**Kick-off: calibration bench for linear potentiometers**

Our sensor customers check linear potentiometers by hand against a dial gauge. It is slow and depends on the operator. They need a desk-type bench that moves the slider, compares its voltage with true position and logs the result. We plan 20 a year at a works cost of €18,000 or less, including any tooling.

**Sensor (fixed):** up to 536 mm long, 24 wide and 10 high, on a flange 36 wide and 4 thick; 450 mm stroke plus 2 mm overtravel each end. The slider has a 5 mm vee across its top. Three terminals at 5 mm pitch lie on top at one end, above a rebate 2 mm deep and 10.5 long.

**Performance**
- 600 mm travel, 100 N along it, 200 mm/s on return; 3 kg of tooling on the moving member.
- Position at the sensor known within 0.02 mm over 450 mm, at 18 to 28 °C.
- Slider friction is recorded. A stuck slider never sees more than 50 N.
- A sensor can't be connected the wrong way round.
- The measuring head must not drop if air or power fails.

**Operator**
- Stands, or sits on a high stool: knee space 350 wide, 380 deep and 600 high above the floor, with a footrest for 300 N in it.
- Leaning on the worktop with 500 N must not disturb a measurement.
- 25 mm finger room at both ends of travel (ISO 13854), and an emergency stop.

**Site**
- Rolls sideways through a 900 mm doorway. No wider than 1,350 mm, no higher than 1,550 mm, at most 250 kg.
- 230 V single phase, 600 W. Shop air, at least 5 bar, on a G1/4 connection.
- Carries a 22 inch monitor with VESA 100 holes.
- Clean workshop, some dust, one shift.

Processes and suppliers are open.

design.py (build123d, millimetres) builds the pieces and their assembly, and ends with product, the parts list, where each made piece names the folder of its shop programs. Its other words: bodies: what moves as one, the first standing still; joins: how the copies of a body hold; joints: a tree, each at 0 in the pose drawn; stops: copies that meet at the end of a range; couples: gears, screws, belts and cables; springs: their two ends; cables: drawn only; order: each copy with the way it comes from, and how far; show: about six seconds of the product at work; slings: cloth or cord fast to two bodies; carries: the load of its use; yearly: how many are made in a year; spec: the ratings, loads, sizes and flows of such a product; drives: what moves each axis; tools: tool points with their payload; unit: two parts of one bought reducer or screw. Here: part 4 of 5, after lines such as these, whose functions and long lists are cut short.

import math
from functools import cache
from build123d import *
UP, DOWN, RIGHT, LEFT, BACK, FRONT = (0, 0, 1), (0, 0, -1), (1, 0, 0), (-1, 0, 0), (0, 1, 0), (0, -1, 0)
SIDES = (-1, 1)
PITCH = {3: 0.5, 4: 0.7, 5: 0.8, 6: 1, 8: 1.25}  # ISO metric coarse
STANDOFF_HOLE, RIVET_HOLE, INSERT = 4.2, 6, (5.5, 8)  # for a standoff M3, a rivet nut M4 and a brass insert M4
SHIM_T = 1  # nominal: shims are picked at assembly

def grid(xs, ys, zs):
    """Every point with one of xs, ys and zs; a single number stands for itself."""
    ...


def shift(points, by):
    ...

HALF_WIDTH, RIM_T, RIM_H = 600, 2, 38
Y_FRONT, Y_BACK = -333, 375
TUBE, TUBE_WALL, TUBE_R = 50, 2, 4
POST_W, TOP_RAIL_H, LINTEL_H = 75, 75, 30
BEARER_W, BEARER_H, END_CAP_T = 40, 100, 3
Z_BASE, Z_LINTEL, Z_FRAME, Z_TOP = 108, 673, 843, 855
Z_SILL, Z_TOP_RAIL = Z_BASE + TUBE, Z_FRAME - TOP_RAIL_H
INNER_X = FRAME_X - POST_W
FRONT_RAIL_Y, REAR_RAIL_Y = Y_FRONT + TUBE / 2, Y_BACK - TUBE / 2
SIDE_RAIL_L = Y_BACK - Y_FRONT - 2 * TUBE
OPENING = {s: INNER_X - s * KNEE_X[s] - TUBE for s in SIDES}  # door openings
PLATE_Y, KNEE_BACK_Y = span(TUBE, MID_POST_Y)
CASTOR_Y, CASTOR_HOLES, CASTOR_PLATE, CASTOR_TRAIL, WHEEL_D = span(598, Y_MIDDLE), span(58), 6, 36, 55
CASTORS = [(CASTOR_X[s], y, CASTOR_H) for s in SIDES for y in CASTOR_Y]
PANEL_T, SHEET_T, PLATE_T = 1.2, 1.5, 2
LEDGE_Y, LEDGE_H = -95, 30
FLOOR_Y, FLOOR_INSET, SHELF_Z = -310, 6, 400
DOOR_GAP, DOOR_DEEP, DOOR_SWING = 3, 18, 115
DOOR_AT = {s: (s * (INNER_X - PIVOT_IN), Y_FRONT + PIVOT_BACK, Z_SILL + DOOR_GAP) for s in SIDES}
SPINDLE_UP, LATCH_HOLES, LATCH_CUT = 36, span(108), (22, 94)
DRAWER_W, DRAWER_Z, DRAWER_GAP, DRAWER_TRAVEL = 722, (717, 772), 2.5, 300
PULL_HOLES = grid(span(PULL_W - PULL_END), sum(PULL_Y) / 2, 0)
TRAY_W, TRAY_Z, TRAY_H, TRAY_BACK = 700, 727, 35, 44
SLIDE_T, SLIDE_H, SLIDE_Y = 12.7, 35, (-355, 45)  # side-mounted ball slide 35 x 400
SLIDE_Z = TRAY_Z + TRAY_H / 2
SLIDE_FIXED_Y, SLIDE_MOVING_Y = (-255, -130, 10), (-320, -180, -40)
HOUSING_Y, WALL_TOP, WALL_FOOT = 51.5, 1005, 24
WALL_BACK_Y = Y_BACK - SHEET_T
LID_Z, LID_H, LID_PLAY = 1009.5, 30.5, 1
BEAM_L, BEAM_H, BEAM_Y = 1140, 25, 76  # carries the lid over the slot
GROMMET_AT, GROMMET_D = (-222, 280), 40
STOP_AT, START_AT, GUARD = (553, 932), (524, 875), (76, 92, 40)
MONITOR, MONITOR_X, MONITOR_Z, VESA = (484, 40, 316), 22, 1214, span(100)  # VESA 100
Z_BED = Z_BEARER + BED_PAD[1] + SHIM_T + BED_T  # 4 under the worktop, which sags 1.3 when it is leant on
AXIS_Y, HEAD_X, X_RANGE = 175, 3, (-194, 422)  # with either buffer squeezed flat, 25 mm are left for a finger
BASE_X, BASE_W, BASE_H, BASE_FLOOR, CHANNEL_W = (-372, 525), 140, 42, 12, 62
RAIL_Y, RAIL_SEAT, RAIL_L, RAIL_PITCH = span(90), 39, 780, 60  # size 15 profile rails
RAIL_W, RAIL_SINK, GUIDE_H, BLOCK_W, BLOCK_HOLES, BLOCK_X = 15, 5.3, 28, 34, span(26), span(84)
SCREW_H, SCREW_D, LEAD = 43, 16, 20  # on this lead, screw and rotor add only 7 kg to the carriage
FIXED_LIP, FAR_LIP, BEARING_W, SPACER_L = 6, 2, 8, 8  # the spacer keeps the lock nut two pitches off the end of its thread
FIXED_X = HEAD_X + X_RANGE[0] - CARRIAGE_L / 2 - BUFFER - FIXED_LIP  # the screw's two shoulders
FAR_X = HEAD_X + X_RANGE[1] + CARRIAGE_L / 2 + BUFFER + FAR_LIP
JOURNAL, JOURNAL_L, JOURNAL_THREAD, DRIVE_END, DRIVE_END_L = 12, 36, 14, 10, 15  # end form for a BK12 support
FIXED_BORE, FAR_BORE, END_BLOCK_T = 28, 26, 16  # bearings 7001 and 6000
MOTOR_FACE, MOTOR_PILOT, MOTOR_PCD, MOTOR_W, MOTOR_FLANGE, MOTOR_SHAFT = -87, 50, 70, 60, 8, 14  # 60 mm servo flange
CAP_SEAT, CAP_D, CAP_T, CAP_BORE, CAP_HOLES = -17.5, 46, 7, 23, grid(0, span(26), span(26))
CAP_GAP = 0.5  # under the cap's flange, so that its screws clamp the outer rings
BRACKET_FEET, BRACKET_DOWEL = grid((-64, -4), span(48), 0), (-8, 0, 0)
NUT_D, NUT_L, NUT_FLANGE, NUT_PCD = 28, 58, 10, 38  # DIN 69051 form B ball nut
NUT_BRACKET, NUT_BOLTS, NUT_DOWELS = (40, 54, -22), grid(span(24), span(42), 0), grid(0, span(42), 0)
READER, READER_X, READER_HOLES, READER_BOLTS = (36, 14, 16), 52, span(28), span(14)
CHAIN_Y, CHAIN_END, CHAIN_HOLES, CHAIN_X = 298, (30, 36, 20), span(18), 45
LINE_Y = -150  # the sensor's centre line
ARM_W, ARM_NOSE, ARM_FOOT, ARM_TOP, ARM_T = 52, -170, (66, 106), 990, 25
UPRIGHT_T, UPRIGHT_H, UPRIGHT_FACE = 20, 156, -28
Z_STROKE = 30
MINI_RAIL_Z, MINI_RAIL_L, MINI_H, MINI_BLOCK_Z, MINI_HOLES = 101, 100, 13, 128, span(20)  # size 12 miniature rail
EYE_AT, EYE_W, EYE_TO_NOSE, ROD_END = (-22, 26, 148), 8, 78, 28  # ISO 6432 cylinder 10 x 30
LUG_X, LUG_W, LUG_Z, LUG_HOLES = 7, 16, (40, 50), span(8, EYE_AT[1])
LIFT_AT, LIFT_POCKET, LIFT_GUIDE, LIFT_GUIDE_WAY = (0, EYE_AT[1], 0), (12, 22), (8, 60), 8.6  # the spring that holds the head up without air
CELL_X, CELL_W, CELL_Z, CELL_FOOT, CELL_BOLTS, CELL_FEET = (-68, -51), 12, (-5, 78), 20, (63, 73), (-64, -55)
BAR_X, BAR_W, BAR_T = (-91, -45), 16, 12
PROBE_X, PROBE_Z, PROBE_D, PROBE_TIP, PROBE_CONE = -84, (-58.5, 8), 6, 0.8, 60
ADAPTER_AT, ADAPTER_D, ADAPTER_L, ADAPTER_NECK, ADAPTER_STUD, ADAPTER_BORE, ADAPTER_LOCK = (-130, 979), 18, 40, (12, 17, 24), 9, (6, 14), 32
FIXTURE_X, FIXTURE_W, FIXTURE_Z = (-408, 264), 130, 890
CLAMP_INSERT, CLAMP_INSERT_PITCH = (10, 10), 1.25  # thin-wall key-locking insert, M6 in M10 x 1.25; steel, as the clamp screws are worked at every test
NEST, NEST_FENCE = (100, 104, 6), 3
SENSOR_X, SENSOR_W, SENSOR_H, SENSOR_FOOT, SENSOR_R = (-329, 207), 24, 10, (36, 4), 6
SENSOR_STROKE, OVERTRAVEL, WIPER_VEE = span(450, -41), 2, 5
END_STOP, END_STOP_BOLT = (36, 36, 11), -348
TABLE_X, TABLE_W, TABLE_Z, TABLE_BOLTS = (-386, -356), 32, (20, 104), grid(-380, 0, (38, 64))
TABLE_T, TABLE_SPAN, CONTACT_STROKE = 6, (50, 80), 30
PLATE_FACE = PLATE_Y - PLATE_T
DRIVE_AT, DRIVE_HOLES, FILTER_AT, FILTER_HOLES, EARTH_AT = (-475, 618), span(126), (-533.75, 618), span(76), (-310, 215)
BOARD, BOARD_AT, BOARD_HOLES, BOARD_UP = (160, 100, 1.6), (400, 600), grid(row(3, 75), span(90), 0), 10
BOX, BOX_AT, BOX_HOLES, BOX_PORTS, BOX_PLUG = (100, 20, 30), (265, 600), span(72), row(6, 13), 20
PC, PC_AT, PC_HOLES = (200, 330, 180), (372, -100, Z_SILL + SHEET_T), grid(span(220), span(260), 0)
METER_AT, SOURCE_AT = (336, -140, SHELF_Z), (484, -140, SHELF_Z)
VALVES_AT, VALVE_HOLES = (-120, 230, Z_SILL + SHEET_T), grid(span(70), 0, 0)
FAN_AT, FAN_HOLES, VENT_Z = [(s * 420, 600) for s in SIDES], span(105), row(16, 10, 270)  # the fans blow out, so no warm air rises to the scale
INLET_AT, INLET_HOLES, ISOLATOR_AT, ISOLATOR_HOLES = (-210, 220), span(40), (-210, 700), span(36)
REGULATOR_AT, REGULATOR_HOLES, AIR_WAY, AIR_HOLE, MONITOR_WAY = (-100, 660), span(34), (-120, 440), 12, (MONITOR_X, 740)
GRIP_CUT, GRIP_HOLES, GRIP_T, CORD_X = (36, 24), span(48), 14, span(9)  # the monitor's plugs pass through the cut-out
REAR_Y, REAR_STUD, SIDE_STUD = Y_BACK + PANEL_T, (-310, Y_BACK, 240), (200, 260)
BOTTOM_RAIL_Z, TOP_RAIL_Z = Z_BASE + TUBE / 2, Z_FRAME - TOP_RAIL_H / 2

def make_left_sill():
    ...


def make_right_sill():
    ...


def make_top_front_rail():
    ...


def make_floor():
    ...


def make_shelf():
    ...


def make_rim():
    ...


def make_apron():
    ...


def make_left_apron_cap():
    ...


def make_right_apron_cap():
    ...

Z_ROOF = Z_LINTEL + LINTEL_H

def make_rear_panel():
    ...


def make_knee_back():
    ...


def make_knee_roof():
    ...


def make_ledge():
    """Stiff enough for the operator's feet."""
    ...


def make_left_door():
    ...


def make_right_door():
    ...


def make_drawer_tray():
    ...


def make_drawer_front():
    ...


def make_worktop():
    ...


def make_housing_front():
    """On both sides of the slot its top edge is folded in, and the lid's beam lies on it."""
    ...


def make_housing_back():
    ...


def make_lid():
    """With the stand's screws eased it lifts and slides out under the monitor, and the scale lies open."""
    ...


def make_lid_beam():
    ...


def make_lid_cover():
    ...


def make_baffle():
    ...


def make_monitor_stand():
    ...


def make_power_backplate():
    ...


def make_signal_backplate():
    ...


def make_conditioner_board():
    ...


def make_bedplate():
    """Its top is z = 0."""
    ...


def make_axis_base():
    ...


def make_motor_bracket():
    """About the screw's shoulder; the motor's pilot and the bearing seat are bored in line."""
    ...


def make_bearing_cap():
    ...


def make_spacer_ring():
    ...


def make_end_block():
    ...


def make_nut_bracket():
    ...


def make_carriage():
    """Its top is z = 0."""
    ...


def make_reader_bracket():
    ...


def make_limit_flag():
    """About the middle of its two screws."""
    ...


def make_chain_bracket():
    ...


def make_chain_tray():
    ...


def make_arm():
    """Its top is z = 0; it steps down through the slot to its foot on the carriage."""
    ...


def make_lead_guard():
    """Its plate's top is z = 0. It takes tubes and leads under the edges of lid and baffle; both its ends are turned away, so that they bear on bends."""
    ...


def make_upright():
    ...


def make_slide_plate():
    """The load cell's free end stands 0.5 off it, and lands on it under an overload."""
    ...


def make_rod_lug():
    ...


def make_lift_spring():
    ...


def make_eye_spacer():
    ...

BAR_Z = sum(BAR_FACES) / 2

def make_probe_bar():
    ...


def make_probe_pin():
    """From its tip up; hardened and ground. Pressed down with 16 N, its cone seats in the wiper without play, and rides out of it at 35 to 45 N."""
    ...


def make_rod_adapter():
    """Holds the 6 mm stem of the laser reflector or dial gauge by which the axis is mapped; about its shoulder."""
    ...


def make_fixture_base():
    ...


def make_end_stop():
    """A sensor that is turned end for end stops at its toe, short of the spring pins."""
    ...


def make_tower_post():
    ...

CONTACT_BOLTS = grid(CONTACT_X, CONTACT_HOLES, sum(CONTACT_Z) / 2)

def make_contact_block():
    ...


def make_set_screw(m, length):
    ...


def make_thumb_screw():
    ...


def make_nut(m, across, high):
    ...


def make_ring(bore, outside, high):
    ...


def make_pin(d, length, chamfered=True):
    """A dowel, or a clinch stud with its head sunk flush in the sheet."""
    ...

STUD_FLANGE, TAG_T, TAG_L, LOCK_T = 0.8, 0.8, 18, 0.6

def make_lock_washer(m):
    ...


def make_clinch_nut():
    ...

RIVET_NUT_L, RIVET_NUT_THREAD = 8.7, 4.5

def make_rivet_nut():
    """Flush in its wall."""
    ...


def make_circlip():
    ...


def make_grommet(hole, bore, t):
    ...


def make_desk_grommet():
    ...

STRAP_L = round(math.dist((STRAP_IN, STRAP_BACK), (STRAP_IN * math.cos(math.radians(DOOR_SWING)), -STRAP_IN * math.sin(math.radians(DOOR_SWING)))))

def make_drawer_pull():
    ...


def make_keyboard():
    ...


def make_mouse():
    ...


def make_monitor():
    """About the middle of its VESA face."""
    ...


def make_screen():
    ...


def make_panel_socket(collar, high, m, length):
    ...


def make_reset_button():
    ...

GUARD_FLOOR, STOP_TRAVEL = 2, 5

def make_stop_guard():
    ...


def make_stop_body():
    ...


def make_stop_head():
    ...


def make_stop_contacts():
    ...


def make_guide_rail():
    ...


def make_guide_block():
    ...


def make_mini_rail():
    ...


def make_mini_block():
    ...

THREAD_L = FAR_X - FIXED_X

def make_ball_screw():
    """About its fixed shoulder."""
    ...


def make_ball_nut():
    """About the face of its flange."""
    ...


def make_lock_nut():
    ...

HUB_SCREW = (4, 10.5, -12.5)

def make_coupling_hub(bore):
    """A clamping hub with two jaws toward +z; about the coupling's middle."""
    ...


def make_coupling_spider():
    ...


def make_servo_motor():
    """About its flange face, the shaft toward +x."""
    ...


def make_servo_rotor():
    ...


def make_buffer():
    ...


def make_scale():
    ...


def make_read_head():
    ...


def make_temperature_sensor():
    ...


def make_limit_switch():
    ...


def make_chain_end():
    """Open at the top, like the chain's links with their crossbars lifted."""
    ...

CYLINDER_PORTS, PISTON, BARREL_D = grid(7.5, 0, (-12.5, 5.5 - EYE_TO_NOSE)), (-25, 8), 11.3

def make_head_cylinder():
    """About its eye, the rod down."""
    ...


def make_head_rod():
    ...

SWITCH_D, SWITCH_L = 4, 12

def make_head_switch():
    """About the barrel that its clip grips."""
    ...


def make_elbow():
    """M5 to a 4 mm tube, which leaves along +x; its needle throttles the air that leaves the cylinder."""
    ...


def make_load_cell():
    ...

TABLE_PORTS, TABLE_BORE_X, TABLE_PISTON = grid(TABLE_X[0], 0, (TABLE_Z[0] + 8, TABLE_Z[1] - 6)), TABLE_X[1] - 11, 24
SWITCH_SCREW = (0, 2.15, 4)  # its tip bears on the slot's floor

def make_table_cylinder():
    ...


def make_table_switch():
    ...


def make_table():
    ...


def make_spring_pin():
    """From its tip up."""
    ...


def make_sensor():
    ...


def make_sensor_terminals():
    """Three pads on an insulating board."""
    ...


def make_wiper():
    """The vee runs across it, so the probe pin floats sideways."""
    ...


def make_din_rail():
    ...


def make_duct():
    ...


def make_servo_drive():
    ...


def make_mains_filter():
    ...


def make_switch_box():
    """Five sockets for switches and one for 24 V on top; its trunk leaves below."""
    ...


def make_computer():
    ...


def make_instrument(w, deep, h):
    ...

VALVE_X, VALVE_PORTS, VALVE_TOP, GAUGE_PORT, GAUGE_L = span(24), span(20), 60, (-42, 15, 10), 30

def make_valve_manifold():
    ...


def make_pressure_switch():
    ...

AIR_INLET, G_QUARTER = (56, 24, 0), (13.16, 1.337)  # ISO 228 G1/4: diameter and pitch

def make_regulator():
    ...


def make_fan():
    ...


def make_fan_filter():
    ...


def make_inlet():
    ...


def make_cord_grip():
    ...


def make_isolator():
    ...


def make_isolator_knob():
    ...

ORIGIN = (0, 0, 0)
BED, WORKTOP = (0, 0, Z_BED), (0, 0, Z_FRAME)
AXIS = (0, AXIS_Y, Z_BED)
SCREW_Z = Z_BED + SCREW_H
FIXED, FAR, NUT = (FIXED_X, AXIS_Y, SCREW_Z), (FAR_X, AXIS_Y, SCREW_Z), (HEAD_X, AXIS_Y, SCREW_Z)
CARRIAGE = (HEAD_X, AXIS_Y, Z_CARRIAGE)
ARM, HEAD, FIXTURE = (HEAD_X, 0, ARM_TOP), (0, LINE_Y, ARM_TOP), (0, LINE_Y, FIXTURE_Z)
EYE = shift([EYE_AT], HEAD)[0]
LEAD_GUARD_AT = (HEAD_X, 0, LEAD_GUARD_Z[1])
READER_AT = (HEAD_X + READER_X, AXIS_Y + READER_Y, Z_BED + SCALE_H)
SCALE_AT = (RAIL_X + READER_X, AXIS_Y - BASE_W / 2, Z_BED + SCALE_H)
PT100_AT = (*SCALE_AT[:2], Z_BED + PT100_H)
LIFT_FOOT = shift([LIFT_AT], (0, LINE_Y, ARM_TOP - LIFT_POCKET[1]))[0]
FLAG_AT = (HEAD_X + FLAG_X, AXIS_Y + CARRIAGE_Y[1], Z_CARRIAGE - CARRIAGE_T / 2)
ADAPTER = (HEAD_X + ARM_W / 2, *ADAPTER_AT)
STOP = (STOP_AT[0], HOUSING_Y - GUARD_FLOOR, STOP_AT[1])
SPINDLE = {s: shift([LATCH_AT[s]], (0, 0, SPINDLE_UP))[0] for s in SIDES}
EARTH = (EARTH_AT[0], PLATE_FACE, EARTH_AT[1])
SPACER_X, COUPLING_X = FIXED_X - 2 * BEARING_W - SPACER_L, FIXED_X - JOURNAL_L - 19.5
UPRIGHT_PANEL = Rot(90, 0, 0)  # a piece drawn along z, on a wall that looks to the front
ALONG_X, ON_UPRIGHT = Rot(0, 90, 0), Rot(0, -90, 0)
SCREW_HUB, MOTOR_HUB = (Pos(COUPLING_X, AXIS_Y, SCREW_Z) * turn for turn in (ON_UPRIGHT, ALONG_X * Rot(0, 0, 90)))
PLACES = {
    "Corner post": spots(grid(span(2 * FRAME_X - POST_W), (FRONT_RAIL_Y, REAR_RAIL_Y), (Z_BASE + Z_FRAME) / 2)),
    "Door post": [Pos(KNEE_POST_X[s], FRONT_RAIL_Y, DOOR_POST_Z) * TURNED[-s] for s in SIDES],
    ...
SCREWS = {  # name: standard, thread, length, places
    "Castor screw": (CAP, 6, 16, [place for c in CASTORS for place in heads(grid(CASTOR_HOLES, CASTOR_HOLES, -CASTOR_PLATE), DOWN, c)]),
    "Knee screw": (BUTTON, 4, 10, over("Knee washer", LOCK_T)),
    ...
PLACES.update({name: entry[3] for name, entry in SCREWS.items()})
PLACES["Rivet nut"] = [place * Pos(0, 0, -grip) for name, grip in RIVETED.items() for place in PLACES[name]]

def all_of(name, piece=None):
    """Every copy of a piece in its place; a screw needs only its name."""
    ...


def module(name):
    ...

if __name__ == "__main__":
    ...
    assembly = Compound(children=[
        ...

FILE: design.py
        *all_of("Stand nut", make_clinch_nut()),  # Stand nut
        *all_of("Cover nut", make_clinch_nut()),  # Cover nut
        *all_of("Baffle stud", make_pin(4, 10, False)),  # Baffle stud
        *all_of("Baffle nut", make_nut(4, 7, 3.2)),  # Baffle nut
        *all_of("Excitation socket", make_panel_socket(14, 3, 12, 16)),  # Excitation socket
        *all_of("Excitation socket nut", make_nut(12, 18, 6)),  # Excitation socket nut
        *all_of("Measuring socket", make_panel_socket(9, 4, 6, 14)),  # Measuring socket
        *all_of("Measuring socket nut", make_nut(6, 10, 3)),  # Measuring socket nut
        *all_of("Bed shim", make_ring(9, 15, SHIM_T)),  # Bed shim
        *all_of("Bed washer", make_ring(8.4, 16, 1.6)),  # Bed washer
        *all_of("Base dowel", make_pin(6, 20)),  # Base dowel
        *all_of("Fixture dowel", make_pin(6, 20)),  # Fixture dowel
        *all_of("Nut dowel", make_pin(4, 12)),  # Nut dowel
        *all_of("Arm dowel", make_pin(4, 12)),  # Arm dowel
        *all_of("Upright dowel", make_pin(4, 12)),  # Upright dowel
        *all_of("Head switch", make_head_switch()),  # Head switch
        *all_of("Table switch", make_table_switch()),  # Table switch
        *all_of("Switch screw", make_set_screw(2, 4)),  # Switch screw
        *all_of("Guide rail", make_guide_rail()),  # Guide rail
        *all_of("Guide block", make_guide_block()),  # Guide block
        *all_of("Fixed bearing outer", make_ring(17.3, FIXED_BORE, BEARING_W)),  # Fixed bearing outer
        *all_of("Fixed bearing inner", make_ring(JOURNAL, 17.1, BEARING_W)),  # Fixed bearing inner
        *all_of("Buffer", make_buffer()),  # Buffer
        *all_of("Limit switch", make_limit_switch()),  # Limit switch
        *all_of("Chain end", make_chain_end()),  # Chain end
        *all_of("Head elbow", make_elbow()),  # Head elbow
        *all_of("Table elbow", make_elbow()),  # Table elbow
        *all_of("Spring pin", make_spring_pin()),  # Spring pin
        *all_of("Mounting rail", make_din_rail()),  # Mounting rail
        *all_of("Duct", make_duct()),  # Duct
        *all_of("Board standoff", make_ring(3, STANDOFF_HOLE, BOARD_UP + PLATE_T)),  # Board standoff
        *all_of("Fan", make_fan()),  # Fan
        *all_of("Fan filter", make_fan_filter()),  # Fan filter
        *all_of("Inlet nut", make_nut(3, 5.5, 2.4)),  # Inlet nut
        *all_of("Rivet nut", make_rivet_nut()),  # Rivet nut
        Pos(-INNER_X + OPENING[-1] / 2, FRONT_RAIL_Y, BOTTOM_RAIL_Z) * make_left_sill(),  # Left sill-1
        Pos(INNER_X - OPENING[1] / 2, FRONT_RAIL_Y, BOTTOM_RAIL_Z) * make_right_sill(),  # Right sill-1
        Pos(0, FRONT_RAIL_Y, TOP_RAIL_Z) * make_top_front_rail(),  # Top front rail-1
        Pos(0, 0, Z_SILL) * make_floor(),  # Floor-1
        Pos(0, 0, SHELF_Z) * make_shelf(),  # Shelf-1
        Pos(0, 0, Z_TOP) * make_rim(),  # Rim-1
        Pos(0, Y_FRONT, 0) * make_apron(),  # Apron-1
        Pos(-HALF_WIDTH, Y_FRONT, 0) * make_left_apron_cap(),  # Left apron cap-1
        Pos(HALF_WIDTH, Y_FRONT, 0) * make_right_apron_cap(),  # Right apron cap-1
        Pos(0, Y_BACK, 0) * make_rear_panel(),  # Rear panel-1
        Pos(0, KNEE_BACK_Y, 0) * make_knee_back(),  # Knee back-1
        Pos(0, 0, Z_ROOF) * make_knee_roof(),  # Knee roof-1
        Pos(0, 0, Z_BASE + LEDGE_H) * make_ledge(),  # Ledge-1
        Pos(*DOOR_AT[-1]) * make_left_door(),  # Left door-1
        Pos(*DOOR_AT[1]) * make_right_door(),  # Right door-1
        Pos(0, 0, TRAY_Z) * make_drawer_tray(),  # Drawer tray-1
        Pos(0, Y_FRONT, 0) * make_drawer_front(),  # Drawer front-1
        Pos(0, 0, TRAY_Z) * make_drawer_pull(),  # Drawer pull-1
        Pos(-60, -250, TRAY_Z + PANEL_T) * make_keyboard(),  # Keyboard-1
        Pos(220, -250, TRAY_Z + PANEL_T) * make_mouse(),  # Mouse-1
        Pos(*WORKTOP) * make_worktop(),  # Worktop-1
        Pos(0, HOUSING_Y, Z_TOP) * make_housing_front(),  # Housing front-1
        Pos(0, WALL_BACK_Y, Z_TOP) * make_housing_back(),  # Housing back-1
        Pos(0, 0, LID_Z) * make_lid(),  # Lid-1
        Pos(0, BEAM_Y, LID_Z - SHEET_T - BEAM_H / 2) * make_lid_beam(),  # Lid beam-1
        Pos(0, 0, LID_Z) * make_lid_cover(),  # Lid cover-1
        Pos(0, 0, LID_Z - SHEET_T) * make_baffle(),  # Baffle-1
        Pos(*GROMMET_AT, LID_Z + SHEET_T) * make_desk_grommet(),  # Lid grommet-1
        Pos(MONITOR_X, Y_BACK, 0) * make_monitor_stand(),  # Monitor stand-1
        Pos(MONITOR_X, Y_BACK, MONITOR_Z) * make_monitor(),  # Monitor-1
        Pos(MONITOR_X, Y_BACK, MONITOR_Z) * make_screen(),  # Screen-1
        Pos(STOP_AT[0], HOUSING_Y, STOP_AT[1]) * UPRIGHT_PANEL * make_stop_guard(),  # Stop guard-1
        Pos(*STOP) * UPRIGHT_PANEL * make_stop_body(),  # Stop body-1
        Pos(*STOP) * UPRIGHT_PANEL * make_stop_head(),  # Stop head-1
        Pos(*STOP) * UPRIGHT_PANEL * make_stop_contacts(),  # Stop contacts-1
        Pos(STOP_AT[0], HOUSING_Y + SHEET_T + 6, STOP_AT[1]) * UPRIGHT_PANEL * make_ring(22, 29, 6),  # Stop nut-1
        Pos(START_AT[0], HOUSING_Y, START_AT[1]) * UPRIGHT_PANEL * make_reset_button(),  # Reset button-1
        Pos(START_AT[0], HOUSING_Y + SHEET_T + 3, START_AT[1]) * UPRIGHT_PANEL * make_nut(19, 22, 3),  # Reset nut-1
        Pos(*BED) * make_bedplate(),  # Bedplate-1
        Pos(*AXIS) * make_axis_base(),  # Axis base-1
        Pos(*FIXED) * make_motor_bracket(),  # Motor bracket-1
        Pos(FIXED_X + BRACKET_DOWEL[0], AXIS_Y, Z_BED + BASE_FLOOR - 8) * make_pin(6, 16),  # Bracket dowel-1
        Pos(FIXED_X + CAP_SEAT - CAP_GAP, AXIS_Y, SCREW_Z) * ALONG_X * make_bearing_cap(),  # Bearing cap-1
        Pos(SPACER_X, AXIS_Y, SCREW_Z) * ALONG_X * make_spacer_ring(),  # Spacer ring-1
        Pos(SPACER_X - 8, AXIS_Y, SCREW_Z) * ALONG_X * make_lock_nut(),  # Lock nut-1
        Pos(*FIXED) * make_ball_screw(),  # Ball screw-1
        Pos(HEAD_X - NUT_BRACKET[0] / 2, AXIS_Y, SCREW_Z) * make_ball_nut(),  # Ball nut-1
        Pos(*FAR) * make_end_block(),  # End block-1
        Pos(*FAR) * ALONG_X * make_ring(15.3, FAR_BORE, BEARING_W),  # Far bearing outer-1
        Pos(*FAR) * ALONG_X * make_ring(10, 15.1, BEARING_W),  # Far bearing inner-1
        Pos(FAR_X + BEARING_W, AXIS_Y, SCREW_Z) * ALONG_X * make_circlip(),  # Circlip-1
        SCREW_HUB * make_coupling_hub(DRIVE_END),  # Screw hub-1
        Pos(COUPLING_X, AXIS_Y, SCREW_Z) * ALONG_X * make_coupling_spider(),  # Coupling spider-1
        MOTOR_HUB * make_coupling_hub(MOTOR_SHAFT),  # Motor hub-1
        Pos(FIXED_X + MOTOR_FACE, AXIS_Y, SCREW_Z) * make_servo_motor(),  # Servo motor-1
        Pos(FIXED_X + MOTOR_FACE, AXIS_Y, SCREW_Z) * make_servo_rotor(),  # Servo rotor-1
        Pos(*SCALE_AT) * make_scale(),  # Scale-1
        Pos(*PT100_AT) * make_temperature_sensor(),  # Temperature sensor-1
        Pos(*NUT) * make_nut_bracket(),  # Nut bracket-1
        Pos(*CARRIAGE) * make_carriage(),  # Carriage-1
        Pos(*READER_AT) * make_read_head(),  # Read head-1
        Pos(*READER_AT) * Pos(0, 0, READER[2] / 2) * make_reader_bracket(),  # Reader bracket-1
        Pos(*FLAG_AT) * make_limit_flag(),  # Limit flag-1
        Pos(*CARRIAGE) * make_chain_bracket(),  # Chain bracket-1
        Pos(0, CHAIN_Y, Z_BED) * make_chain_tray(),  # Chain tray-1
        Pos(*ARM) * make_arm(),  # Arm-1
        Pos(*LEAD_GUARD_AT) * make_lead_guard(),  # Lead guard-1
        Pos(*ADAPTER) * ALONG_X * make_rod_adapter(),  # Rod adapter-1
        Pos(*ADAPTER) * Pos(ADAPTER_LOCK, 0, ADAPTER_BORE[0] / 2 + 8) * make_thumb_screw(),  # Thumb screw-1
        Pos(*HEAD) * make_upright(),  # Upright-1
        Pos(*HEAD) * Pos(UPRIGHT_FACE, 0, MINI_RAIL_Z) * ON_UPRIGHT * make_mini_rail(),  # Mini rail-1
        Pos(*HEAD) * Pos(UPRIGHT_FACE, 0, MINI_BLOCK_Z) * ON_UPRIGHT * make_mini_block(),  # Mini block-1
        Pos(*EYE) * make_head_cylinder(),  # Head cylinder-1
        Pos(*EYE) * make_head_rod(),  # Head rod-1
        Pos(*EYE) * Pos(0, -EYE_W / 2, 0) * UPRIGHT_PANEL * make_eye_spacer(),  # Eye spacer-1
        Pos(*EYE[:2], ARM_TOP + LUG_Z[1]) * make_nut(4, 7, 2),  # Rod nut-1
        Pos(*HEAD) * make_slide_plate(),  # Slide plate-1
        Pos(*HEAD) * make_rod_lug(),  # Rod lug-1
        Pos(*LIFT_FOOT) * make_lift_spring(),  # Lift spring-1
        Pos(*LIFT_FOOT[:2], ARM_TOP + LUG_Z[1] - LIFT_GUIDE[1]) * make_pin(*LIFT_GUIDE),  # Spring guide-1
        Pos(*HEAD) * make_load_cell(),  # Load cell-1
        Pos(*HEAD) * make_probe_bar(),  # Probe bar-1
        Pos(*HEAD) * Pos(PROBE_X, 0, PROBE_Z[0]) * make_probe_pin(),  # Probe pin-1
        Pos(*HEAD) * Pos(PROBE_X, -BAR_W / 2, BAR_Z) * UPRIGHT_PANEL * make_set_screw(3, 5),  # Probe set screw-1
        Pos(*FIXTURE) * make_fixture_base(),  # Fixture base-1
        Pos(END_STOP_BOLT, LINE_Y, FIXTURE_Z) * make_end_stop(),  # End stop-1
        Pos(*FIXTURE) * make_tower_post(),  # Tower post-1
        Pos(*FIXTURE) * make_table_cylinder(),  # Table cylinder-1
        Pos(*FIXTURE) * make_table(),  # Table-1
        Pos(*FIXTURE) * make_contact_block(),  # Contact block-1
        Pos(0, LINE_Y, FIXTURE_Z + NEST[2]) * make_sensor(),  # Sensor-1
        Pos(0, LINE_Y, FIXTURE_Z + NEST[2]) * make_sensor_terminals(),  # Sensor terminals-1
        Pos(PROBE_X, LINE_Y, FIXTURE_Z + NEST[2]) * make_wiper(),  # Wiper-1
        Pos(0, PLATE_FACE, 0) * make_power_backplate(),  # Power backplate-1
        Pos(0, PLATE_FACE, 0) * make_signal_backplate(),  # Signal backplate-1
        Pos(BOARD_AT[0], PLATE_FACE - BOARD_UP, BOARD_AT[1]) * UPRIGHT_PANEL * make_conditioner_board(),  # Conditioner board-1
        Pos(*EARTH) * Pos(0, PLATE_T, 0) * UPRIGHT_PANEL * make_pin(6, 20, False),  # Earth stud-1
        Pos(*EARTH) * Pos(0, -TAG_T, 0) * UPRIGHT_PANEL * make_lock_washer(6),  # Earth washer-1
        Pos(*EARTH) * Pos(0, -TAG_T - LOCK_T, 0) * UPRIGHT_PANEL * make_nut(6, 10, 5.2),  # Earth nut-1
        module("Breaker"),  # Breaker-1
        module("Earth terminals"),  # Earth terminals-1
        module("Mains terminals"),  # Mains terminals-1
        module("24 V supply"),  # 24 V supply-1
        module("Contactor"),  # Contactor-1
        module("Safety relay"),  # Safety relay-1
        module("Control terminals"),  # Control terminals-1
        Pos(DRIVE_AT[0], PLATE_FACE, DRIVE_AT[1]) * make_servo_drive(),  # Servo drive-1
        Pos(FILTER_AT[0], PLATE_FACE, FILTER_AT[1]) * make_mains_filter(),  # Mains filter-1
        Pos(BOX_AT[0], PLATE_FACE, BOX_AT[1]) * make_switch_box(),  # Switch box-1
        Pos(*PC_AT) * make_computer(),  # Computer-1
        Pos(*METER_AT) * make_instrument(213, 260, 88),  # Multimeter-1
        Pos(*SOURCE_AT) * make_instrument(70, 260, 124),  # Sensor supply-1
        Pos(*VALVES_AT) * make_valve_manifold(),  # Valve manifold-1
        Pos(*VALVES_AT) * Pos(*GAUGE_PORT) * ON_UPRIGHT * make_pressure_switch(),  # Pressure switch-1
        Pos(REGULATOR_AT[0], REAR_Y, REGULATOR_AT[1]) * make_regulator(),  # Filter regulator-1
        Pos(AIR_WAY[0], REAR_Y, AIR_WAY[1]) * UPRIGHT_PANEL * make_grommet(AIR_HOLE, 6.5, PANEL_T),  # Air grommet-1
        Pos(MONITOR_WAY[0], Y_BACK, MONITOR_WAY[1]) * make_cord_grip(),  # Cord grip-1
        Pos(INLET_AT[0], REAR_Y, INLET_AT[1]) * make_inlet(),  # Mains inlet-1
        Pos(ISOLATOR_AT[0], Y_BACK, ISOLATOR_AT[1]) * make_isolator(),  # Isolator-1
        Pos(ISOLATOR_AT[0], REAR_Y, ISOLATOR_AT[1]) * make_isolator_knob(),  # Isolator knob-1
        *all_of("Castor screw"),  # Castor screw
        *all_of("Knee screw"),  # Knee screw
        *all_of("Ledge screw"),  # Ledge screw
        *all_of("Knee back screw"),  # Knee back screw
        *all_of("Side screw"),  # Side screw
        *all_of("Rear screw"),  # Rear screw
        *all_of("Latch screw"),  # Latch screw
        *all_of("Strap screw"),  # Strap screw
        *all_of("Slide screw"),  # Slide screw
        *all_of("Tray screw"),  # Tray screw
        *all_of("Pull screw"),  # Pull screw
        *all_of("Worktop screw"),  # Worktop screw
        *all_of("Housing screw"),  # Housing screw
        *all_of("Cover screw"),  # Cover screw
        *all_of("Stand screw"),  # Stand screw
        *all_of("Stand foot screw"),  # Stand foot screw
        *all_of("Monitor screw"),  # Monitor screw
        *all_of("Bed screw"),  # Bed screw
        *all_of("Bed earth screw"),  # Bed earth screw
        *all_of("Base screw"),  # Base screw
        *all_of("Rail screw"),  # Rail screw
        *all_of("Bracket screw"),  # Bracket screw
        *all_of("End block screw"),  # End block screw
        *all_of("Cap screw"),  # Cap screw
        *all_of("Hub screw"),  # Hub screw
        *all_of("Motor screw"),  # Motor screw
        *all_of("Ball nut screw"),  # Ball nut screw
        *all_of("Block screw"),  # Block screw
        *all_of("Nut bracket screw"),  # Nut bracket screw
        *all_of("Reader bracket screw"),  # Reader bracket screw
        *all_of("Read head screw"),  # Read head screw
        *all_of("Flag screw"),  # Flag screw
        *all_of("Limit screw"),  # Limit screw
        *all_of("Chain bracket screw"),  # Chain bracket screw
        *all_of("Moving end screw"),  # Moving end screw
        *all_of("Chain tray screw"),  # Chain tray screw
        *all_of("Arm screw"),  # Arm screw
        *all_of("Lead guard screw"),  # Lead guard screw
        *all_of("Upright screw"),  # Upright screw
        *all_of("Mini rail screw"),  # Mini rail screw
        *all_of("Mini block screw"),  # Mini block screw
        *all_of("Lug screw"),  # Lug screw
        *all_of("Eye screw"),  # Eye screw
        *all_of("Cell screw"),  # Cell screw
        *all_of("Bar screw"),  # Bar screw
        *all_of("Fixture screw"),  # Fixture screw
        *all_of("Nest screw"),  # Nest screw
        *all_of("Clamp screw"),  # Clamp screw
        *all_of("End stop screw"),  # End stop screw
        *all_of("Tower screw"),  # Tower screw
        *all_of("Table screw"),  # Table screw
        *all_of("Contact screw"),  # Contact screw
        *all_of("Backplate screw"),  # Backplate screw
        *all_of("Mounting rail screw"),  # Mounting rail screw
        *all_of("Duct screw"),  # Duct screw
        *all_of("Drive screw"),  # Drive screw
        *all_of("Filter screw"),  # Filter screw
        *all_of("Board screw"),  # Board screw
        *all_of("Box screw"),  # Box screw
        *all_of("Computer screw"),  # Computer screw
        *all_of("Valve screw"),  # Valve screw
        *all_of("Fan screw"),  # Fan screw
        *all_of("Inlet screw"),  # Inlet screw
        *all_of("Grip screw"),  # Grip screw
        *all_of("Isolator screw"),  # Isolator screw
        *all_of("Regulator screw"),  # Regulator screw
    ])


# ---- The product

def copies(*names):
    """The copies' names; a name without a number stands for all of that piece."""
    return [copy for name in names for copy in ([name] if name.rpartition("-")[2].isdigit() else [f"{name}-{k + 1}" for k in range(len(PLACES.get(name, [0])))])]


def bond(k):
    """The copies of an earth stud, in the order in which they go on."""
    return [f"Bonding {part}-{k}" for part in ("stud", "tag", "washer", "nut")]


def made(material, finish, *names):
    return {name: {"folder": name.lower().replace(" ", "_"), "material": material, "finish": finish} for name in names}


def bought(what, material, finish, grams, *threads, **more):
    return {"bought": what, "material": material, "finish": finish, "grams": grams, **({"threads": sum(threads, [])} if threads else {}), **more}


def inside(points, way, m, depth, pitch=None, male=False):
    """Threads that run from points, against way."""
    return [{"male": male, "d": m, "pitch": pitch or PITCH[m], "from": list(p), "to": [a - depth * w for a, w in zip(p, way)]} for p in points]


def outside(point, way, m, length, pitch=None):
    return inside([point], way, m, length, pitch, True)


def joined(how, *pairs):
    """Each pair is one copy, and the copies that it is joined to."""
    return [[first, other, how] for first, *others in pairs for other in copies(*others)]


def host(nut):
    """The tube in whose wall a rivet nut sits."""
    sizes = {"Door post": (TUBE, TUBE, Z_LINTEL - Z_BASE), "Middle post": (TUBE, TUBE, Z_TOP_RAIL - Z_SILL), "Bottom side rail": (TUBE, SIDE_RAIL_L, TUBE),
             "Top side rail": (TUBE, SIDE_RAIL_L, TOP_RAIL_H), "Bearer": (BEARER_W, SIDE_RAIL_L, BEARER_H), "Bottom rear rail": (2 * INNER_X, TUBE, TUBE),
             "Top rear rail": (2 * INNER_X, TUBE, TOP_RAIL_H), "Lintel": (2 * INNER_X, TUBE, LINTEL_H)}
    point = (nut * Pos(0, 0, -1)).position
    return next(copy for name, size in sizes.items() for copy, place in zip(copies(name), PLACES[name]) if all(abs(v) < s / 2 for v, s in zip(point - place.position, size)))


def put(way, travel, *names):
    return [{"put": copies(*names), "from": list(way), "travel": travel}]


def in_turn(way, travel, *names):
    return [step for name in copies(*names) for step in put(way, travel, name)]


def fit(*names, travel=None):
    """Fasteners go in along their own axes; travel is negative for those that are drawn point first."""
    steps = []
    for name in names:
        ways = [tuple(round(v) for v in place.z_axis.direction) for place in PLACES[name]]
        far = travel or SCREWS[name][2] + 5
        for way in dict.fromkeys(ways):
            steps += put([w if far > 0 else -w for w in way], abs(far), *(copy for copy, own in zip(copies(name), ways) if own == way))
    return steps


def by_side(name, path):
    """Copies that come in from their own side of the desk; path(side, place) gives their moves, from their place outward."""
    return [{"put": [copy], "path": path(math.copysign(1, place.position.X), place)} for copy, place in zip(copies(name), PLACES[name])]


def aside(name, steps, way=None, travel=None, path=None):
    """A group that is built on the bench, and then put in as one."""
    return [{"group": name, "steps": steps}, {"put": ["@" + name], **({"path": path} if path else {"from": list(way), "travel": travel})}]


GREEN, WHITE, GREY, BLACK = "#3c8047 paint", "#e4ebee paint", "#8b8f93 paint", "black paint"
ANODISED = "aluminium"
CASTOR = "levelling castor, wheel 55, plate 73 x 73, 93 high, 250 kg"
LATCH = "cabinet swing handle 38 x 122, quarter turn, key lock, with cam at 22"
SLIDE = "ball-bearing drawer slide 35 x 400, three-quarter extension, 25 kg, with a 15 N hold-in detent"
STOP_BUTTON = "latching emergency stop switch, 22 mm fixing, 40 mm mushroom, two NC contacts, 24 V 3 A"
RESET = "push button 19 mm, momentary, 1 NO, 24 V 2 A"
DISPLAY = "monitor 22 inch, VESA 100, 230 V 20 W"
GUIDE, MINI_GUIDE = "profile rail 15, 780 long, with two preloaded carriages, 11.4 kN", "profile rail and carriage miniature 12, long, 100 long, 3.72 kN"
BALL_SCREW = f"ball screw and nut 16 x 20, ground C3, preloaded, thread {THREAD_L:.0f} long"
SERVO = "AC servo motor 60 mm, 200 V 200 W, 0.64 N m, 3000 rpm, with 23-bit encoder"
COUPLING = "jaw coupling 30 x 35, clamping hubs 10 and 14, 7 N m"
CYLINDER, TABLE = "round air cylinder 10 x 30, double-acting, with magnet, 47 N at 6 bar", "air slide table cylinder 10 x 30, double-acting, with magnet, 47 N at 6 bar"
SENSOR = "linear potentiometer on test, slider type, 450 stroke, 5 kohm"
ISOLATOR = "isolator switch, 2 poles, 230 V 16 A"
ANGULAR = "angular contact ball bearing 7001, 12 x 28 x 8, matched pair"
HUB_THREAD = inside([(-0.5, *HUB_SCREW[1:])], RIGHT, 3, 8.5)
ELBOW = bought("push-in elbow M5 for 4 mm tube, with a meter-out throttle", "brass", "nickel", 5, outside(ORIGIN, UP, 5, 3.5))

pieces = {
    **made("mild steel S235", GREEN, "Corner post", "Door post", "Middle post", "Left sill", "Right sill", "Bottom rear rail", "Bottom side rail", "Top side rail",
           "Top front rail", "Top rear rail", "Lintel", "Bearer", "Bearer cap", "Post cap", "Cross rail", "Bed pad", "Door stop", "Pivot bush", "Lid beam"),
    **made("mild steel S235", WHITE, "Left castor pad", "Right castor pad"),
    **made("steel DC01", GREEN, "Floor", "Shelf", "Knee roof", "Rim", "Apron", "Left apron cap", "Right apron cap", "Drawer tray", "Drawer front", "Lid"),
    **made("steel DC01", WHITE, "Side panel", "Rear panel", "Rear panel rib", "Left door", "Right door", "Housing front", "Housing end", "Housing back", "Lid cover"),
    **made("steel DC01", GREY, "Knee wall", "Knee back"),
    **made("structural steel S355", GREY, "Monitor stand"),
    **made("steel DC01", "#b0b4b7 paint", "Ledge"),

    **made("steel DC01", BLACK, "Baffle"),
    **made("galvanised steel DX51D", "zinc steel", "Power backplate", "Signal backplate", "Limit flag", "Chain bracket", "Chain tray", "Lead guard"),
    **made("phenolic laminate", "#edd6ca plastic", "Worktop"),
    **made("aluminium 6061-T6", ANODISED, "Bedplate", "Axis base", "Motor bracket", "End block", "Nut bracket", "Carriage", "Reader bracket", "Arm", "Upright", "Slide plate",
           "Rod lug", "Eye spacer", "Probe bar", "Fixture base", "Nest", "Clamp", "End stop", "Tower post"),
    **made("steel C45", "blackened steel", "Bearing cap", "Spacer ring"),
    **made("stainless steel 303", "stainless steel", "Rod adapter"),
    **made("stainless steel 420", "stainless steel", "Probe pin"),
    **made("spring steel", "zinc steel", "Lift spring", "Clamp spring"),
    **made("acetal (POM)", "white plastic", "Contact block"),
    **made("FR4", "green plastic", "Conditioner board"),
    **{name: {"bought": f"{standard} M{m}x{length}"} for name, (standard, m, length, _) in SCREWS.items()},
    **{name: {"bought": what} for what, names in {
        "CLINCH M4": ("Floor nut", "Wall nut", "Cover nut", "Stand nut", "Backplate nut", "Box nut", "Chain nut"), "STUD M4x10": ("Baffle stud", "Strap stud"), "STUD M6x20": ("Earth stud",),
        "STANDOFF M3x12": ("Board standoff",), "ISO4032 M3": ("Inlet nut",), "ISO4032 M4": ("Baffle nut", "Bonding nut"), "ISO4032 M6": ("Earth nut",), "ISO4035 M4": ("Rod nut",),
        "ISO4035 M6x0.75": ("Measuring socket nut",), "ISO4035 M12x1": ("Excitation socket nut",), "ISO7089 M8": ("Bed washer",), "ISO4026 M3x5": ("Probe set screw",), "ISO4026 M2x4": ("Switch screw",),
        "ISO7089 M3": ("Flag washer",), "ISO7089 M4": ("Strap washer", "Reader washer"), "ISO10511 M4": ("Strap nut",), "ISO2338 8x60": ("Spring guide",),
        "ISO2338 6x20": ("Base dowel", "Fixture dowel"), "ISO2338 6x16": ("Bracket dowel",), "ISO2338 4x12": ("Nut dowel", "Arm dowel", "Upright dowel"),
        "BEARING 6000": ("Far bearing outer", "Far bearing inner")}.items() for name in names},
    "Castor plate": bought(CASTOR, "steel", "zinc steel", 300),
    "Castor body": bought(CASTOR, "aluminium", "#d5d9d8 paint", 400),
    "Castor wheel": bought(CASTOR, "PA6", "black plastic", 70),
    "Castor foot": bought(CASTOR, "steel", "dark grey plastic", 130),
    "Latch body": bought(LATCH, "zinc", "#c5d3f8 paint", 170, inside(grid(0, 0, LATCH_HOLES), BACK, 4, 5.3)),
    "Latch handle": bought(LATCH, "zinc", "#c5d3f8 paint", 110),
    "Latch cam": bought(LATCH, "steel", "zinc steel", 24),
    "Door pivot": bought("shoulder screw 5 x 10, M4, 12.9", "steel", "blackened steel", 4.2, outside(ORIGIN, UP, 4, 8)),
    "Door washer": bought("nylon spacer washer 5.2 x 10 x 3", "PA6", "white plastic", 0.2),
    "Bonding stud": bought("earthing weld stud M4 x 10, flange 14", "steel", "copper", 1.9, outside((0, 0, 10), UP, 4, 10 - STUD_FLANGE)),
    # The panels' toothed washers bite through the coat, and earth them to the frame.
    **dict.fromkeys(("Bonding washer", "Knee washer", "Knee back washer", "Cover washer", "Lead guard washer"), bought("toothed lock washer DIN 6797 M4", "spring steel", "zinc steel", 0.15)),
    **dict.fromkeys(("Ledge shim", "Slide shim"), bought("shim washer 4.3 x 12 x 1", "steel", "zinc steel", 0.8)),
    "Rivet nut": bought("countersunk rivet nut M4, head 7, for a 6 hole, grip 1.5 to 3", "steel", "zinc steel", 1.1, inside([(0, 0, -RIVET_NUT_L)], DOWN, 4, RIVET_NUT_THREAD)),
    "Worktop insert": bought("knurled expansion insert M4 x 8, for a 5.5 hole", "brass", "brass", 0.8, inside([ORIGIN], DOWN, 4, INSERT[1])),
    "Clamp insert": bought("key-locking threaded insert M6 in M10 x 1.25, 10 long", "stainless steel", "stainless steel", 3.5,
                           inside([ORIGIN], DOWN, 6, CLAMP_INSERT[1]), outside(ORIGIN, DOWN, *CLAMP_INSERT, CLAMP_INSERT_PITCH)),
    "Check strap": bought(f"door check strap, webbing 16, eyelets {STRAP_L} apart, 1.5 kN", "polyester webbing", "black cloth", 4),
    "Earth washer": bought("toothed lock washer DIN 6797 M6", "spring steel", "zinc steel", 0.3),
    "Wire clip": bought("self-adhesive cable clip 3 mm", "PA6", "white plastic", 0.6),
    "Bonding tag": bought("tube cable lug M4, 2.5 mm2", "copper", "tin", 1.1),
    "Earth tag": bought("tube cable lug M6, 2.5 mm2", "copper", "tin", 1.4),
    "Slide channel": bought(SLIDE, "steel", "zinc steel", 190),
    "Slide runner": bought(SLIDE, "steel", "zinc steel", 160, inside(grid(-SLIDE_T, SLIDE_MOVING_Y, 0), LEFT, 4, 2)),
    "Drawer pull": bought("recessed finger pull 88 x 30", "ABS", "dark grey plastic", 24, inside(PULL_HOLES, UP, 4, 9.5)),
    "Keyboard": bought("wireless keyboard with its own cells", "ABS", "black plastic", 450),
    "Mouse": bought("wireless mouse with its own cell", "ABS", "black plastic", 85),
    "Monitor": bought(DISPLAY, "ABS", "#1c2634 plastic", 2200, inside(grid(VESA, 0, VESA), BACK, 4, 9)),
    "Screen": bought(DISPLAY, "glass", "#274264 plastic", 700),
    "Lid grommet": bought("snap-in desk grommet with its cap, for a 40 mm hole", "PA6", "dark grey plastic", 4),
    "Air grommet": bought("rubber grommet 12 x 6.5", "rubber", "black rubber", 0.7, flexible=True),
    "Cord grip": bought("split cable entry with strain relief, two 6 mm cords, cut-out 36 x 24", "PA6", "black plastic", 25, inside(grid(GRIP_HOLES, 0, 0), BACK, 4, 11)),
    "Stop guard": bought("guard for a 22 mm emergency stop button", "PA6", "#d8d21e plastic", 45),
    "Stop body": bought(STOP_BUTTON, "PA6", "black plastic", 14, outside(ORIGIN, UP, 22, 15, 1.5)),
    "Stop head": bought(STOP_BUTTON, "PA6", "#e02d35 plastic", 14),
    "Stop nut": bought(STOP_BUTTON, "PA6", "grey plastic", 4, inside([ORIGIN], DOWN, 22, 6, 1.5)),
    "Stop contacts": bought(STOP_BUTTON, "PA6", "grey plastic", 28),
    "Reset button": bought(RESET, "aluminium", "black plastic", 16, outside(ORIGIN, UP, 19, 16, 1)),
    "Reset nut": bought(RESET, "brass", "nickel", 3, inside([ORIGIN], DOWN, 19, 3, 1)),
    "Excitation socket": bought("4 mm socket, safety type, hole 12.2 mm, 24 A", "PA6", "black plastic", 6, outside(ORIGIN, UP, 12, 16, 1)),
    "Measuring socket": bought("4 mm socket, slim, hole 6.2 mm, 10 A", "PA6", "black plastic", 3, outside(ORIGIN, UP, 6, 14, 0.75)),
    "Bed shim": bought("shim ring DIN 988 9 x 15 x 1", "steel", "bright steel", 1),
    "Guide rail": bought(GUIDE, "bearing steel", "ground steel", 1130),
    "Guide block": bought(GUIDE, "bearing steel", "ground steel", 180, inside(grid(BLOCK_HOLES, BLOCK_HOLES, GUIDE_H), UP, 4, 5)),
    "Mini rail": bought(MINI_GUIDE, "bearing steel", "ground steel", 65),
    "Mini block": bought(MINI_GUIDE, "bearing steel", "ground steel", 54, inside(grid(MINI_HOLES, MINI_HOLES, MINI_H), UP, 3, 3.8)),
    "Ball screw": bought(BALL_SCREW, "bearing steel", "bright steel", 1180, outside(ORIGIN, LEFT, SCREW_D, THREAD_L, LEAD), outside((-JOURNAL_L, 0, 0), LEFT, JOURNAL, JOURNAL_THREAD, 1)),
    "Ball nut": bought(BALL_SCREW, "bearing steel", "grey steel", 240, inside([(-NUT_FLANGE, 0, 0)], LEFT, SCREW_D, NUT_L, LEAD)),
    "Fixed bearing outer": bought(ANGULAR, "bearing steel", "ground steel", 14),
    "Fixed bearing inner": bought(ANGULAR, "bearing steel", "ground steel", 7),
    "Lock nut": bought("bearing lock nut M12 x 1, with locking screw", "steel", "blackened steel", 14, inside([ORIGIN], DOWN, JOURNAL, 8, 1)),
    "Circlip": bought("shaft circlip DIN 471 10 x 1, groove 9.6 x 1.1", "spring steel", "blackened steel", 0.4, flexible=True),
    "Screw hub": bought(COUPLING, "aluminium", ANODISED, 22, HUB_THREAD),
    "Motor hub": bought(COUPLING, "aluminium", ANODISED, 20, HUB_THREAD),
    "Coupling spider": bought(COUPLING, "TPU", "red plastic", 5),
    "Servo motor": bought(SERVO, "aluminium", BLACK, 750),
    "Servo rotor": bought(SERVO, "steel", "bright steel", 250),
    "Buffer": bought("rubber buffer 15 x 8 with one M4 stud", "rubber", "black rubber", 4, outside(ORIGIN, UP, 4, 10)),
    "Scale": bought("optical scale, steel, self-adhesive, 700 long, 20 micron pitch", "stainless steel", "gold", 66),
    "Read head": bought("optical encoder read head, 1 micron, 5 V 0.1 A", "aluminium", BLACK, 20),
    "Temperature sensor": bought("self-adhesive surface temperature sensor Pt100, class A, four wires", "silicone", "red rubber", 1),
    "Head switch": bought("reed switch for a round 10 mm cylinder, with its clip, 24 V 50 mA", "PA6", "black plastic", 1, flexible=True),
    "Table switch": bought("reed switch for a 4 mm round slot, 24 V 50 mA", "PA6", "black plastic", 0.5, inside([(0, SWITCH_D / 2, SWITCH_SCREW[2])], BACK, 2, SWITCH_D, 0.4)),
    "Pressure switch": bought("pressure switch M5, NO, closes at 3 bar, 24 V 0.5 A", "brass", "brass", 22, outside(ORIGIN, UP, 5, 4)),
    "Switch box": bought("sensor distribution box, six M8 plugs, 24 V 2 A", "PBT", "dark grey plastic", 95),
    "Limit switch": bought("inductive proximity switch, flat, NC, 24 V 10 mA", "PBT", "orange plastic", 14),
    "Chain end": bought("end bracket of a drag chain 15 x 28, radius 40, with strain relief", "PA6", "black plastic", 7),
    "Head cylinder": bought(CYLINDER, "stainless steel 304 and aluminium", ANODISED, 36, inside(CYLINDER_PORTS, RIGHT, 5, 4.5)),
    "Head rod": bought(CYLINDER, "stainless steel", "chrome", 11, outside((0, 0, -EYE_TO_NOSE - ROD_END), DOWN, 4, 12)),
    "Table cylinder": bought(TABLE, "aluminium", ANODISED, 170, inside(TABLE_PORTS, LEFT, 5, 4.5)),
    "Table": bought(TABLE, "aluminium", ANODISED, 30, inside([(TABLE_X[1] + TABLE_T, y, z) for _, y, z in CONTACT_BOLTS], RIGHT, 3, TABLE_T - 0.1)),
    "Head elbow": ELBOW,
    "Table elbow": ELBOW,
    "Load cell": bought("single-point load cell 20 kg, 2 mV/V, 10 V", "aluminium", "#e8eaee paint", 42, inside(grid(CELL_FEET, 0, CELL_Z[0]), DOWN, 3, 9)),
    "Thumb screw": bought("knurled thumb screw M4 x 8", "stainless steel", "stainless steel", 4, outside(ORIGIN, UP, 4, 8)),
    "Spring pin": bought("spring contact pin 2.4 x 26, barbed, 1.5 N, 3 A", "brass", "gold", 0.8),
    "Sensor": bought(SENSOR, "aluminium", ANODISED, 320, prop=True),
    "Sensor terminals": bought(SENSOR, "FR4", "gold", 0.5, prop=True),
    "Wiper": bought(SENSOR, "acetal", "black plastic", 2, prop=True),
    "Mounting rail": bought("mounting rail EN 60715 35 x 7.5, 260 long", "steel", "zinc steel", 88),
    "Duct": bought("slotted wiring duct 25 x 40, 275 long", "PVC", "grey plastic", 50),
    "Breaker": bought("circuit breaker with 30 mA residual current trip, type F, 2 poles, 230 V C6 A", "PA6", "white plastic", 170),
    "Mains terminals": bought("three-level terminal blocks L, N and PE, each level bridged, 11 ways, 230 V 24 A", "PA6", "grey plastic", 190),
    "Earth terminals": bought("earth terminal blocks 2.5 mm2, bonded to their rail, 9 ways", "PA6", "#9ab52c plastic", 110),
    "24 V supply": bought("rail power supply 230 V to 24 V 2.5 A", "PC", "#8fb4d0 plastic", 330),
    "Contactor": bought("contactor 9 A with an NC mirror contact, coil 24 V 3 W with suppressor", "PA6", "dark grey plastic", 230),
    "Safety relay": bought("safety relay, two channels, monitored reset, four NO contacts, 24 V 2 W", "PA6", "yellow plastic", 260),
    "Control terminals": bought("two-level terminal blocks, plus and minus each bridged, 15 ways, 24 V 17 A", "PA6", "orange plastic", 150),
    "Servo drive": bought("servo drive 230 V 200 W, 1.6 A rated, 5.8 A peak, with two-channel safe torque off and dynamic braking", "PC", "light grey plastic", 800),
    "Mains filter": bought("mains filter 230 V 6 A", "steel", "tin", 150),
    "Filter terminal": bought("mains filter 230 V 6 A", "PA6", "grey plastic", 4),
    "Computer": bought("industrial computer 230 V 150 W with motion and sampling card", "steel", "#d8d4c8 paint", 6500),
    "Multimeter": bought("bench multimeter, 6.5 digits, with scanner card, 230 V 25 W", "steel", "light grey paint", 3200),
    "Sensor supply": bought("programmable supply 0 to 12 V 1 A, 230 V 60 W", "steel", "light grey paint", 2400),
    "Valve manifold": bought("manifold with two 5/2 solenoid valves, spring return, and silencers, 24 V 2.5 W each", "aluminium", ANODISED, 480, inside([GAUGE_PORT], LEFT, 5, 5.5)),
    "Filter regulator": bought("air filter regulator with venting shut-off valve and gauge, G1/4, set to 3.5 bar", "aluminium", "light grey paint", 360,
                               inside(grid(REGULATOR_HOLES, 0, 0), FRONT, 4, 9), inside([AIR_INLET], RIGHT, G_QUARTER[0], 11, G_QUARTER[1])),
    "Fan": bought("fan 120 x 25, 24 V 3 W", "PBT", "black plastic", 150, inside(grid(FAN_HOLES, 0, FAN_HOLES), BACK, 4, 25)),
    "Fan filter": bought("filter grille 120", "ABS", "black plastic", 45),
    "Mains inlet": bought("IEC C14 inlet, screwed, 250 V 10 A", "PA6", "black plastic", 14),
    "Isolator": bought(ISOLATOR, "PA6", "black plastic", 110, inside(grid(ISOLATOR_HOLES, 0, 0), BACK, 4, 12)),
    "Isolator knob": bought(ISOLATOR, "PA6", "red plastic", 25),
}

bodies = {
    "frame": copies("Corner post"),
    "carriage": copies("Carriage", "Guide block", "Block screw", "Nut bracket", "Nut bracket screw", "Nut dowel", "Ball nut", "Ball nut screw", "Reader bracket", "Reader washer", "Reader bracket screw",
                       "Read head", "Read head screw", "Limit flag", "Flag washer", "Flag screw", "Chain bracket", "Chain nut", "Chain bracket screw", "Chain end-2", "Moving end screw", "Arm", "Arm screw",
                       "Arm dowel", "Rod adapter", "Thumb screw", "Upright", "Upright screw", "Upright dowel", "Mini rail", "Mini rail screw", "Head cylinder", "Head elbow",
                       "Head switch", "Eye spacer", "Eye screw", "Lift spring", "Lead guard", "Lead guard washer", "Lead guard screw"),
    "screw": copies("Ball screw", "Fixed bearing inner", "Spacer ring", "Lock nut", "Far bearing inner", "Circlip", "Screw hub", "Coupling spider", "Motor hub", "Hub screw", "Servo rotor"),
    "head": copies("Slide plate", "Mini block", "Mini block screw", "Rod lug", "Lug screw", "Head rod", "Rod nut", "Load cell", "Cell screw", "Probe bar", "Bar screw",
                   "Probe pin", "Probe set screw", "Spring guide"),
    "contacts": copies("Table", "Contact block", "Contact screw", "Spring pin"),
    "wiper": copies("Wiper"),
    "stop button": copies("Stop head"),
    "drawer": copies("Drawer tray", "Drawer front", "Drawer pull", "Pull screw", "Slide runner", "Tray screw", "Keyboard", "Mouse"),
    **{f"{side} door": copies(f"{side.title()} door", f"Latch body-{k}", f"Latch screw-{2 * k - 1}", f"Latch screw-{2 * k}", f"Wire clip-{k}", *bond(k),
                              *(f"Strap {part}-{k}" for part in ("stud", "washer", "nut")))
       for k, side in ((1, "left"), (2, "right"))},
    **{f"{side} latch": copies(f"Latch handle-{k}", f"Latch cam-{k}") for k, side in ((1, "left"), (2, "right"))},
    **{f"castor {k}": copies(f"Castor body-{k}", f"Castor foot-{k}") for k in range(1, 5)},
    **{f"wheel {k}": copies(f"Castor wheel-{k}") for k in range(1, 5)},
}

joins = [
    # The frame is MIG welded; its sheets are stitched on.
    *joined("weld", ("Corner post-1", "Left sill", "Bottom side rail-1", "Top side rail-1", "Top front rail", "Lintel", "Left castor pad-1", "Left apron cap", "Rim"),
            ("Corner post-2", "Bottom rear rail", "Bottom side rail-1", "Top side rail-1", "Top rear rail", "Left castor pad-2", "Rim"),
            ("Corner post-3", "Right sill", "Bottom side rail-3", "Top side rail-2", "Top front rail", "Lintel", "Right castor pad-1", "Right apron cap", "Rim", "Shelf"),
            ("Corner post-4", "Bottom rear rail", "Bottom side rail-3", "Top side rail-2", "Top rear rail", "Right castor pad-2", "Rim"),
            ("Door post-1", "Left sill", "Bottom side rail-2", "Lintel", "Door stop-1"), ("Door post-2", "Right sill", "Bottom side rail-4", "Lintel", "Door stop-2", "Shelf"),
            ("Bottom rear rail-1", "Bottom side rail-2", "Bottom side rail-4", "Floor"), ("Floor-1", "Bottom side rail", "Left sill", "Right sill"),
            ("Middle post-1", "Bottom side rail-1", "Top side rail-1"), ("Middle post-2", "Bottom side rail-2", "Cross rail-2"),
            ("Middle post-3", "Bottom side rail-3", "Top side rail-2", "Shelf"), ("Middle post-4", "Bottom side rail-4", "Cross rail-2", "Shelf"),
            ("Bottom side rail-1", "Left castor pad"), ("Bottom side rail-3", "Right castor pad"),
            ("Bearer-1", "Top front rail", "Top rear rail", "Cross rail", "Bed pad-1"), ("Bearer-2", "Top front rail", "Top rear rail", "Cross rail", "Bed pad-2"),
            ("Bearer-1", "Bearer cap-1", "Bearer cap-2"), ("Bearer-2", "Bearer cap-3", "Bearer cap-4"), ("Door post-1", "Post cap-1"), ("Door post-2", "Post cap-2"),
            ("Cross rail-1", "Bed pad-3"), ("Knee roof-1", "Lintel", "Middle post-2", "Middle post-4"), ("Top front rail-1", "Rim", "Apron"), ("Apron-1", "Left apron cap", "Right apron cap")),
    *joined("weld", ("Left sill-1", "Pivot bush-1"), ("Right sill-1", "Pivot bush-3"), ("Lintel-1", "Pivot bush-2", "Pivot bush-4")),  # TIG, ground flush
    *joined("weld", ("Housing front-1", "Housing end"), ("Housing back-1", "Housing end")),  # TIG corner seams
    *joined("weld", ("Drawer tray-1", "Drawer front"), ("Rear panel-1", "Rear panel rib")),  # spot welds
    *joined("weld", ("Lid-1", "Lid beam")),  # TIG stitches
    *([panel, stud, "weld"] for panel, stud in zip(copies("Left door", "Right door", "Rear panel", "Side panel", "Floor", "Housing back"), copies("Bonding stud"))),  # stud welds
    *([host(place), nut, "crimp"] for nut, place in zip(copies("Rivet nut"), PLACES["Rivet nut"])),
    *joined("press", ("Floor-1", "Floor nut"), ("Housing end-1", "Wall nut-1", "Wall nut-2"), ("Housing end-2", "Wall nut-3", "Wall nut-4"), ("Housing back-1", "Stand nut"),
            ("Lid-1", "Cover nut", "Baffle stud"), ("Power backplate-1", "Earth stud", "Backplate nut"), ("Chain bracket-1", "Chain nut"),
            ("Left door-1", "Strap stud-1"), ("Right door-1", "Strap stud-2"), ("Worktop-1", "Worktop insert"),
            ("Signal backplate-1", "Board standoff", "Box nut"), ("Bedplate-1", "Base dowel", "Fixture dowel"), ("Axis base-1", "Bracket dowel"), ("Carriage-1", "Nut dowel", "Arm dowel"),
            ("Arm-1", "Upright dowel"), ("Rod lug-1", "Spring guide"), ("Contact block-1", "Spring pin"), ("Ball screw-1", "Far bearing inner")),
    *joined("clamp", ("Screw hub-1", "Ball screw"), ("Motor hub-1", "Servo rotor"), ("Head cylinder-1", "Head switch")),
    *joined("snap", ("Mounting rail-1", "Breaker", "Earth terminals", "Mains terminals", "24 V supply"), ("Mounting rail-2", "Contactor", "Safety relay", "Control terminals"), ("Ball screw-1", "Circlip"),
            ("Lid cover-1", "Lid grommet")),
    *joined("glue", ("Axis base-1", "Scale", "Temperature sensor"), ("Left door-1", "Wire clip-1"), ("Right door-1", "Wire clip-2"), ("Floor-1", "Wire clip-3", "Wire clip-4")),  # self-adhesive
    *joined("rests", ("Shelf-1", "Multimeter", "Sensor supply"), ("Drawer tray-1", "Keyboard", "Mouse")),
]

joints = [
    {"name": "x", "type": "slide", "on": "frame", "moves": "carriage", "at": [HEAD_X, AXIS_Y + RAIL_Y[0], Z_BED + RAIL_SEAT + RAIL_W / 2], "axis": RIGHT, "range": X_RANGE},
    {"name": "screw", "type": "hinge", "on": "frame", "moves": "screw", "at": [FIXED_X - BEARING_W, AXIS_Y, SCREW_Z], "axis": RIGHT},
    {"name": "z", "type": "slide", "on": "carriage", "moves": "head", "at": [UPRIGHT_FACE - 4, LINE_Y, ARM_TOP + MINI_BLOCK_Z], "axis": DOWN, "range": [0, Z_STROKE]},
    {"name": "contacts", "type": "slide", "on": "frame", "moves": "contacts", "at": [TABLE_BORE_X, LINE_Y, FIXTURE_Z + TABLE_SPAN[1] - TABLE_PISTON / 2], "axis": DOWN, "range": [0, CONTACT_STROKE]},
    {"name": "wiper", "type": "slide", "on": "frame", "moves": "wiper", "at": [PROBE_X, LINE_Y, FIXTURE_Z + NEST[2] + SENSOR_H / 2], "axis": RIGHT, "range": [x - PROBE_X + s * OVERTRAVEL for s, x in zip(SIDES, SENSOR_STROKE)]},
    {"name": "stop button", "type": "slide", "on": "frame", "moves": "stop button", "at": shift([STOP], (0, -8, 0))[0], "axis": BACK, "range": [0, STOP_TRAVEL],
     "holds_by": ["Stop body-1", "Stop head-1"]},
    {"name": "drawer", "type": "slide", "on": "frame", "moves": "drawer", "at": [0, sum(SLIDE_Y) / 2, SLIDE_Z], "axis": FRONT, "range": [0, DRAWER_TRAVEL],
     "holds_by": ["Slide channel-1", "Slide runner-1"]},
    *({"name": f"{side} door", "type": "hinge", "on": "frame", "moves": f"{side} door", "at": DOOR_AT[s], "axis": (0, 0, s), "range": [0, DOOR_SWING], "after": {f"{side} latch": 90}}
      for s, side in zip(SIDES, ("left", "right"))),
    *({"name": f"{side} latch", "type": "hinge", "on": f"{side} door", "moves": f"{side} latch", "at": SPINDLE[s], "axis": (0, -s, 0), "range": [0, 90],
       "holds_by": [f"Latch body-{k}", f"Latch handle-{k}"]} for k, s, side in zip((1, 2), SIDES, ("left", "right"))),
    *({"name": f"castor {k}", "type": "hinge", "on": "frame", "moves": f"castor {k}", "at": (x, y, z - 18), "axis": UP} for k, (x, y, z) in enumerate(CASTORS, 1)),
    *({"name": f"wheel {k}", "type": "hinge", "on": f"castor {k}", "moves": f"wheel {k}", "at": (x + CASTOR_TRAIL, y, WHEEL_D / 2), "axis": BACK} for k, (x, y, _) in enumerate(CASTORS, 1)),
]
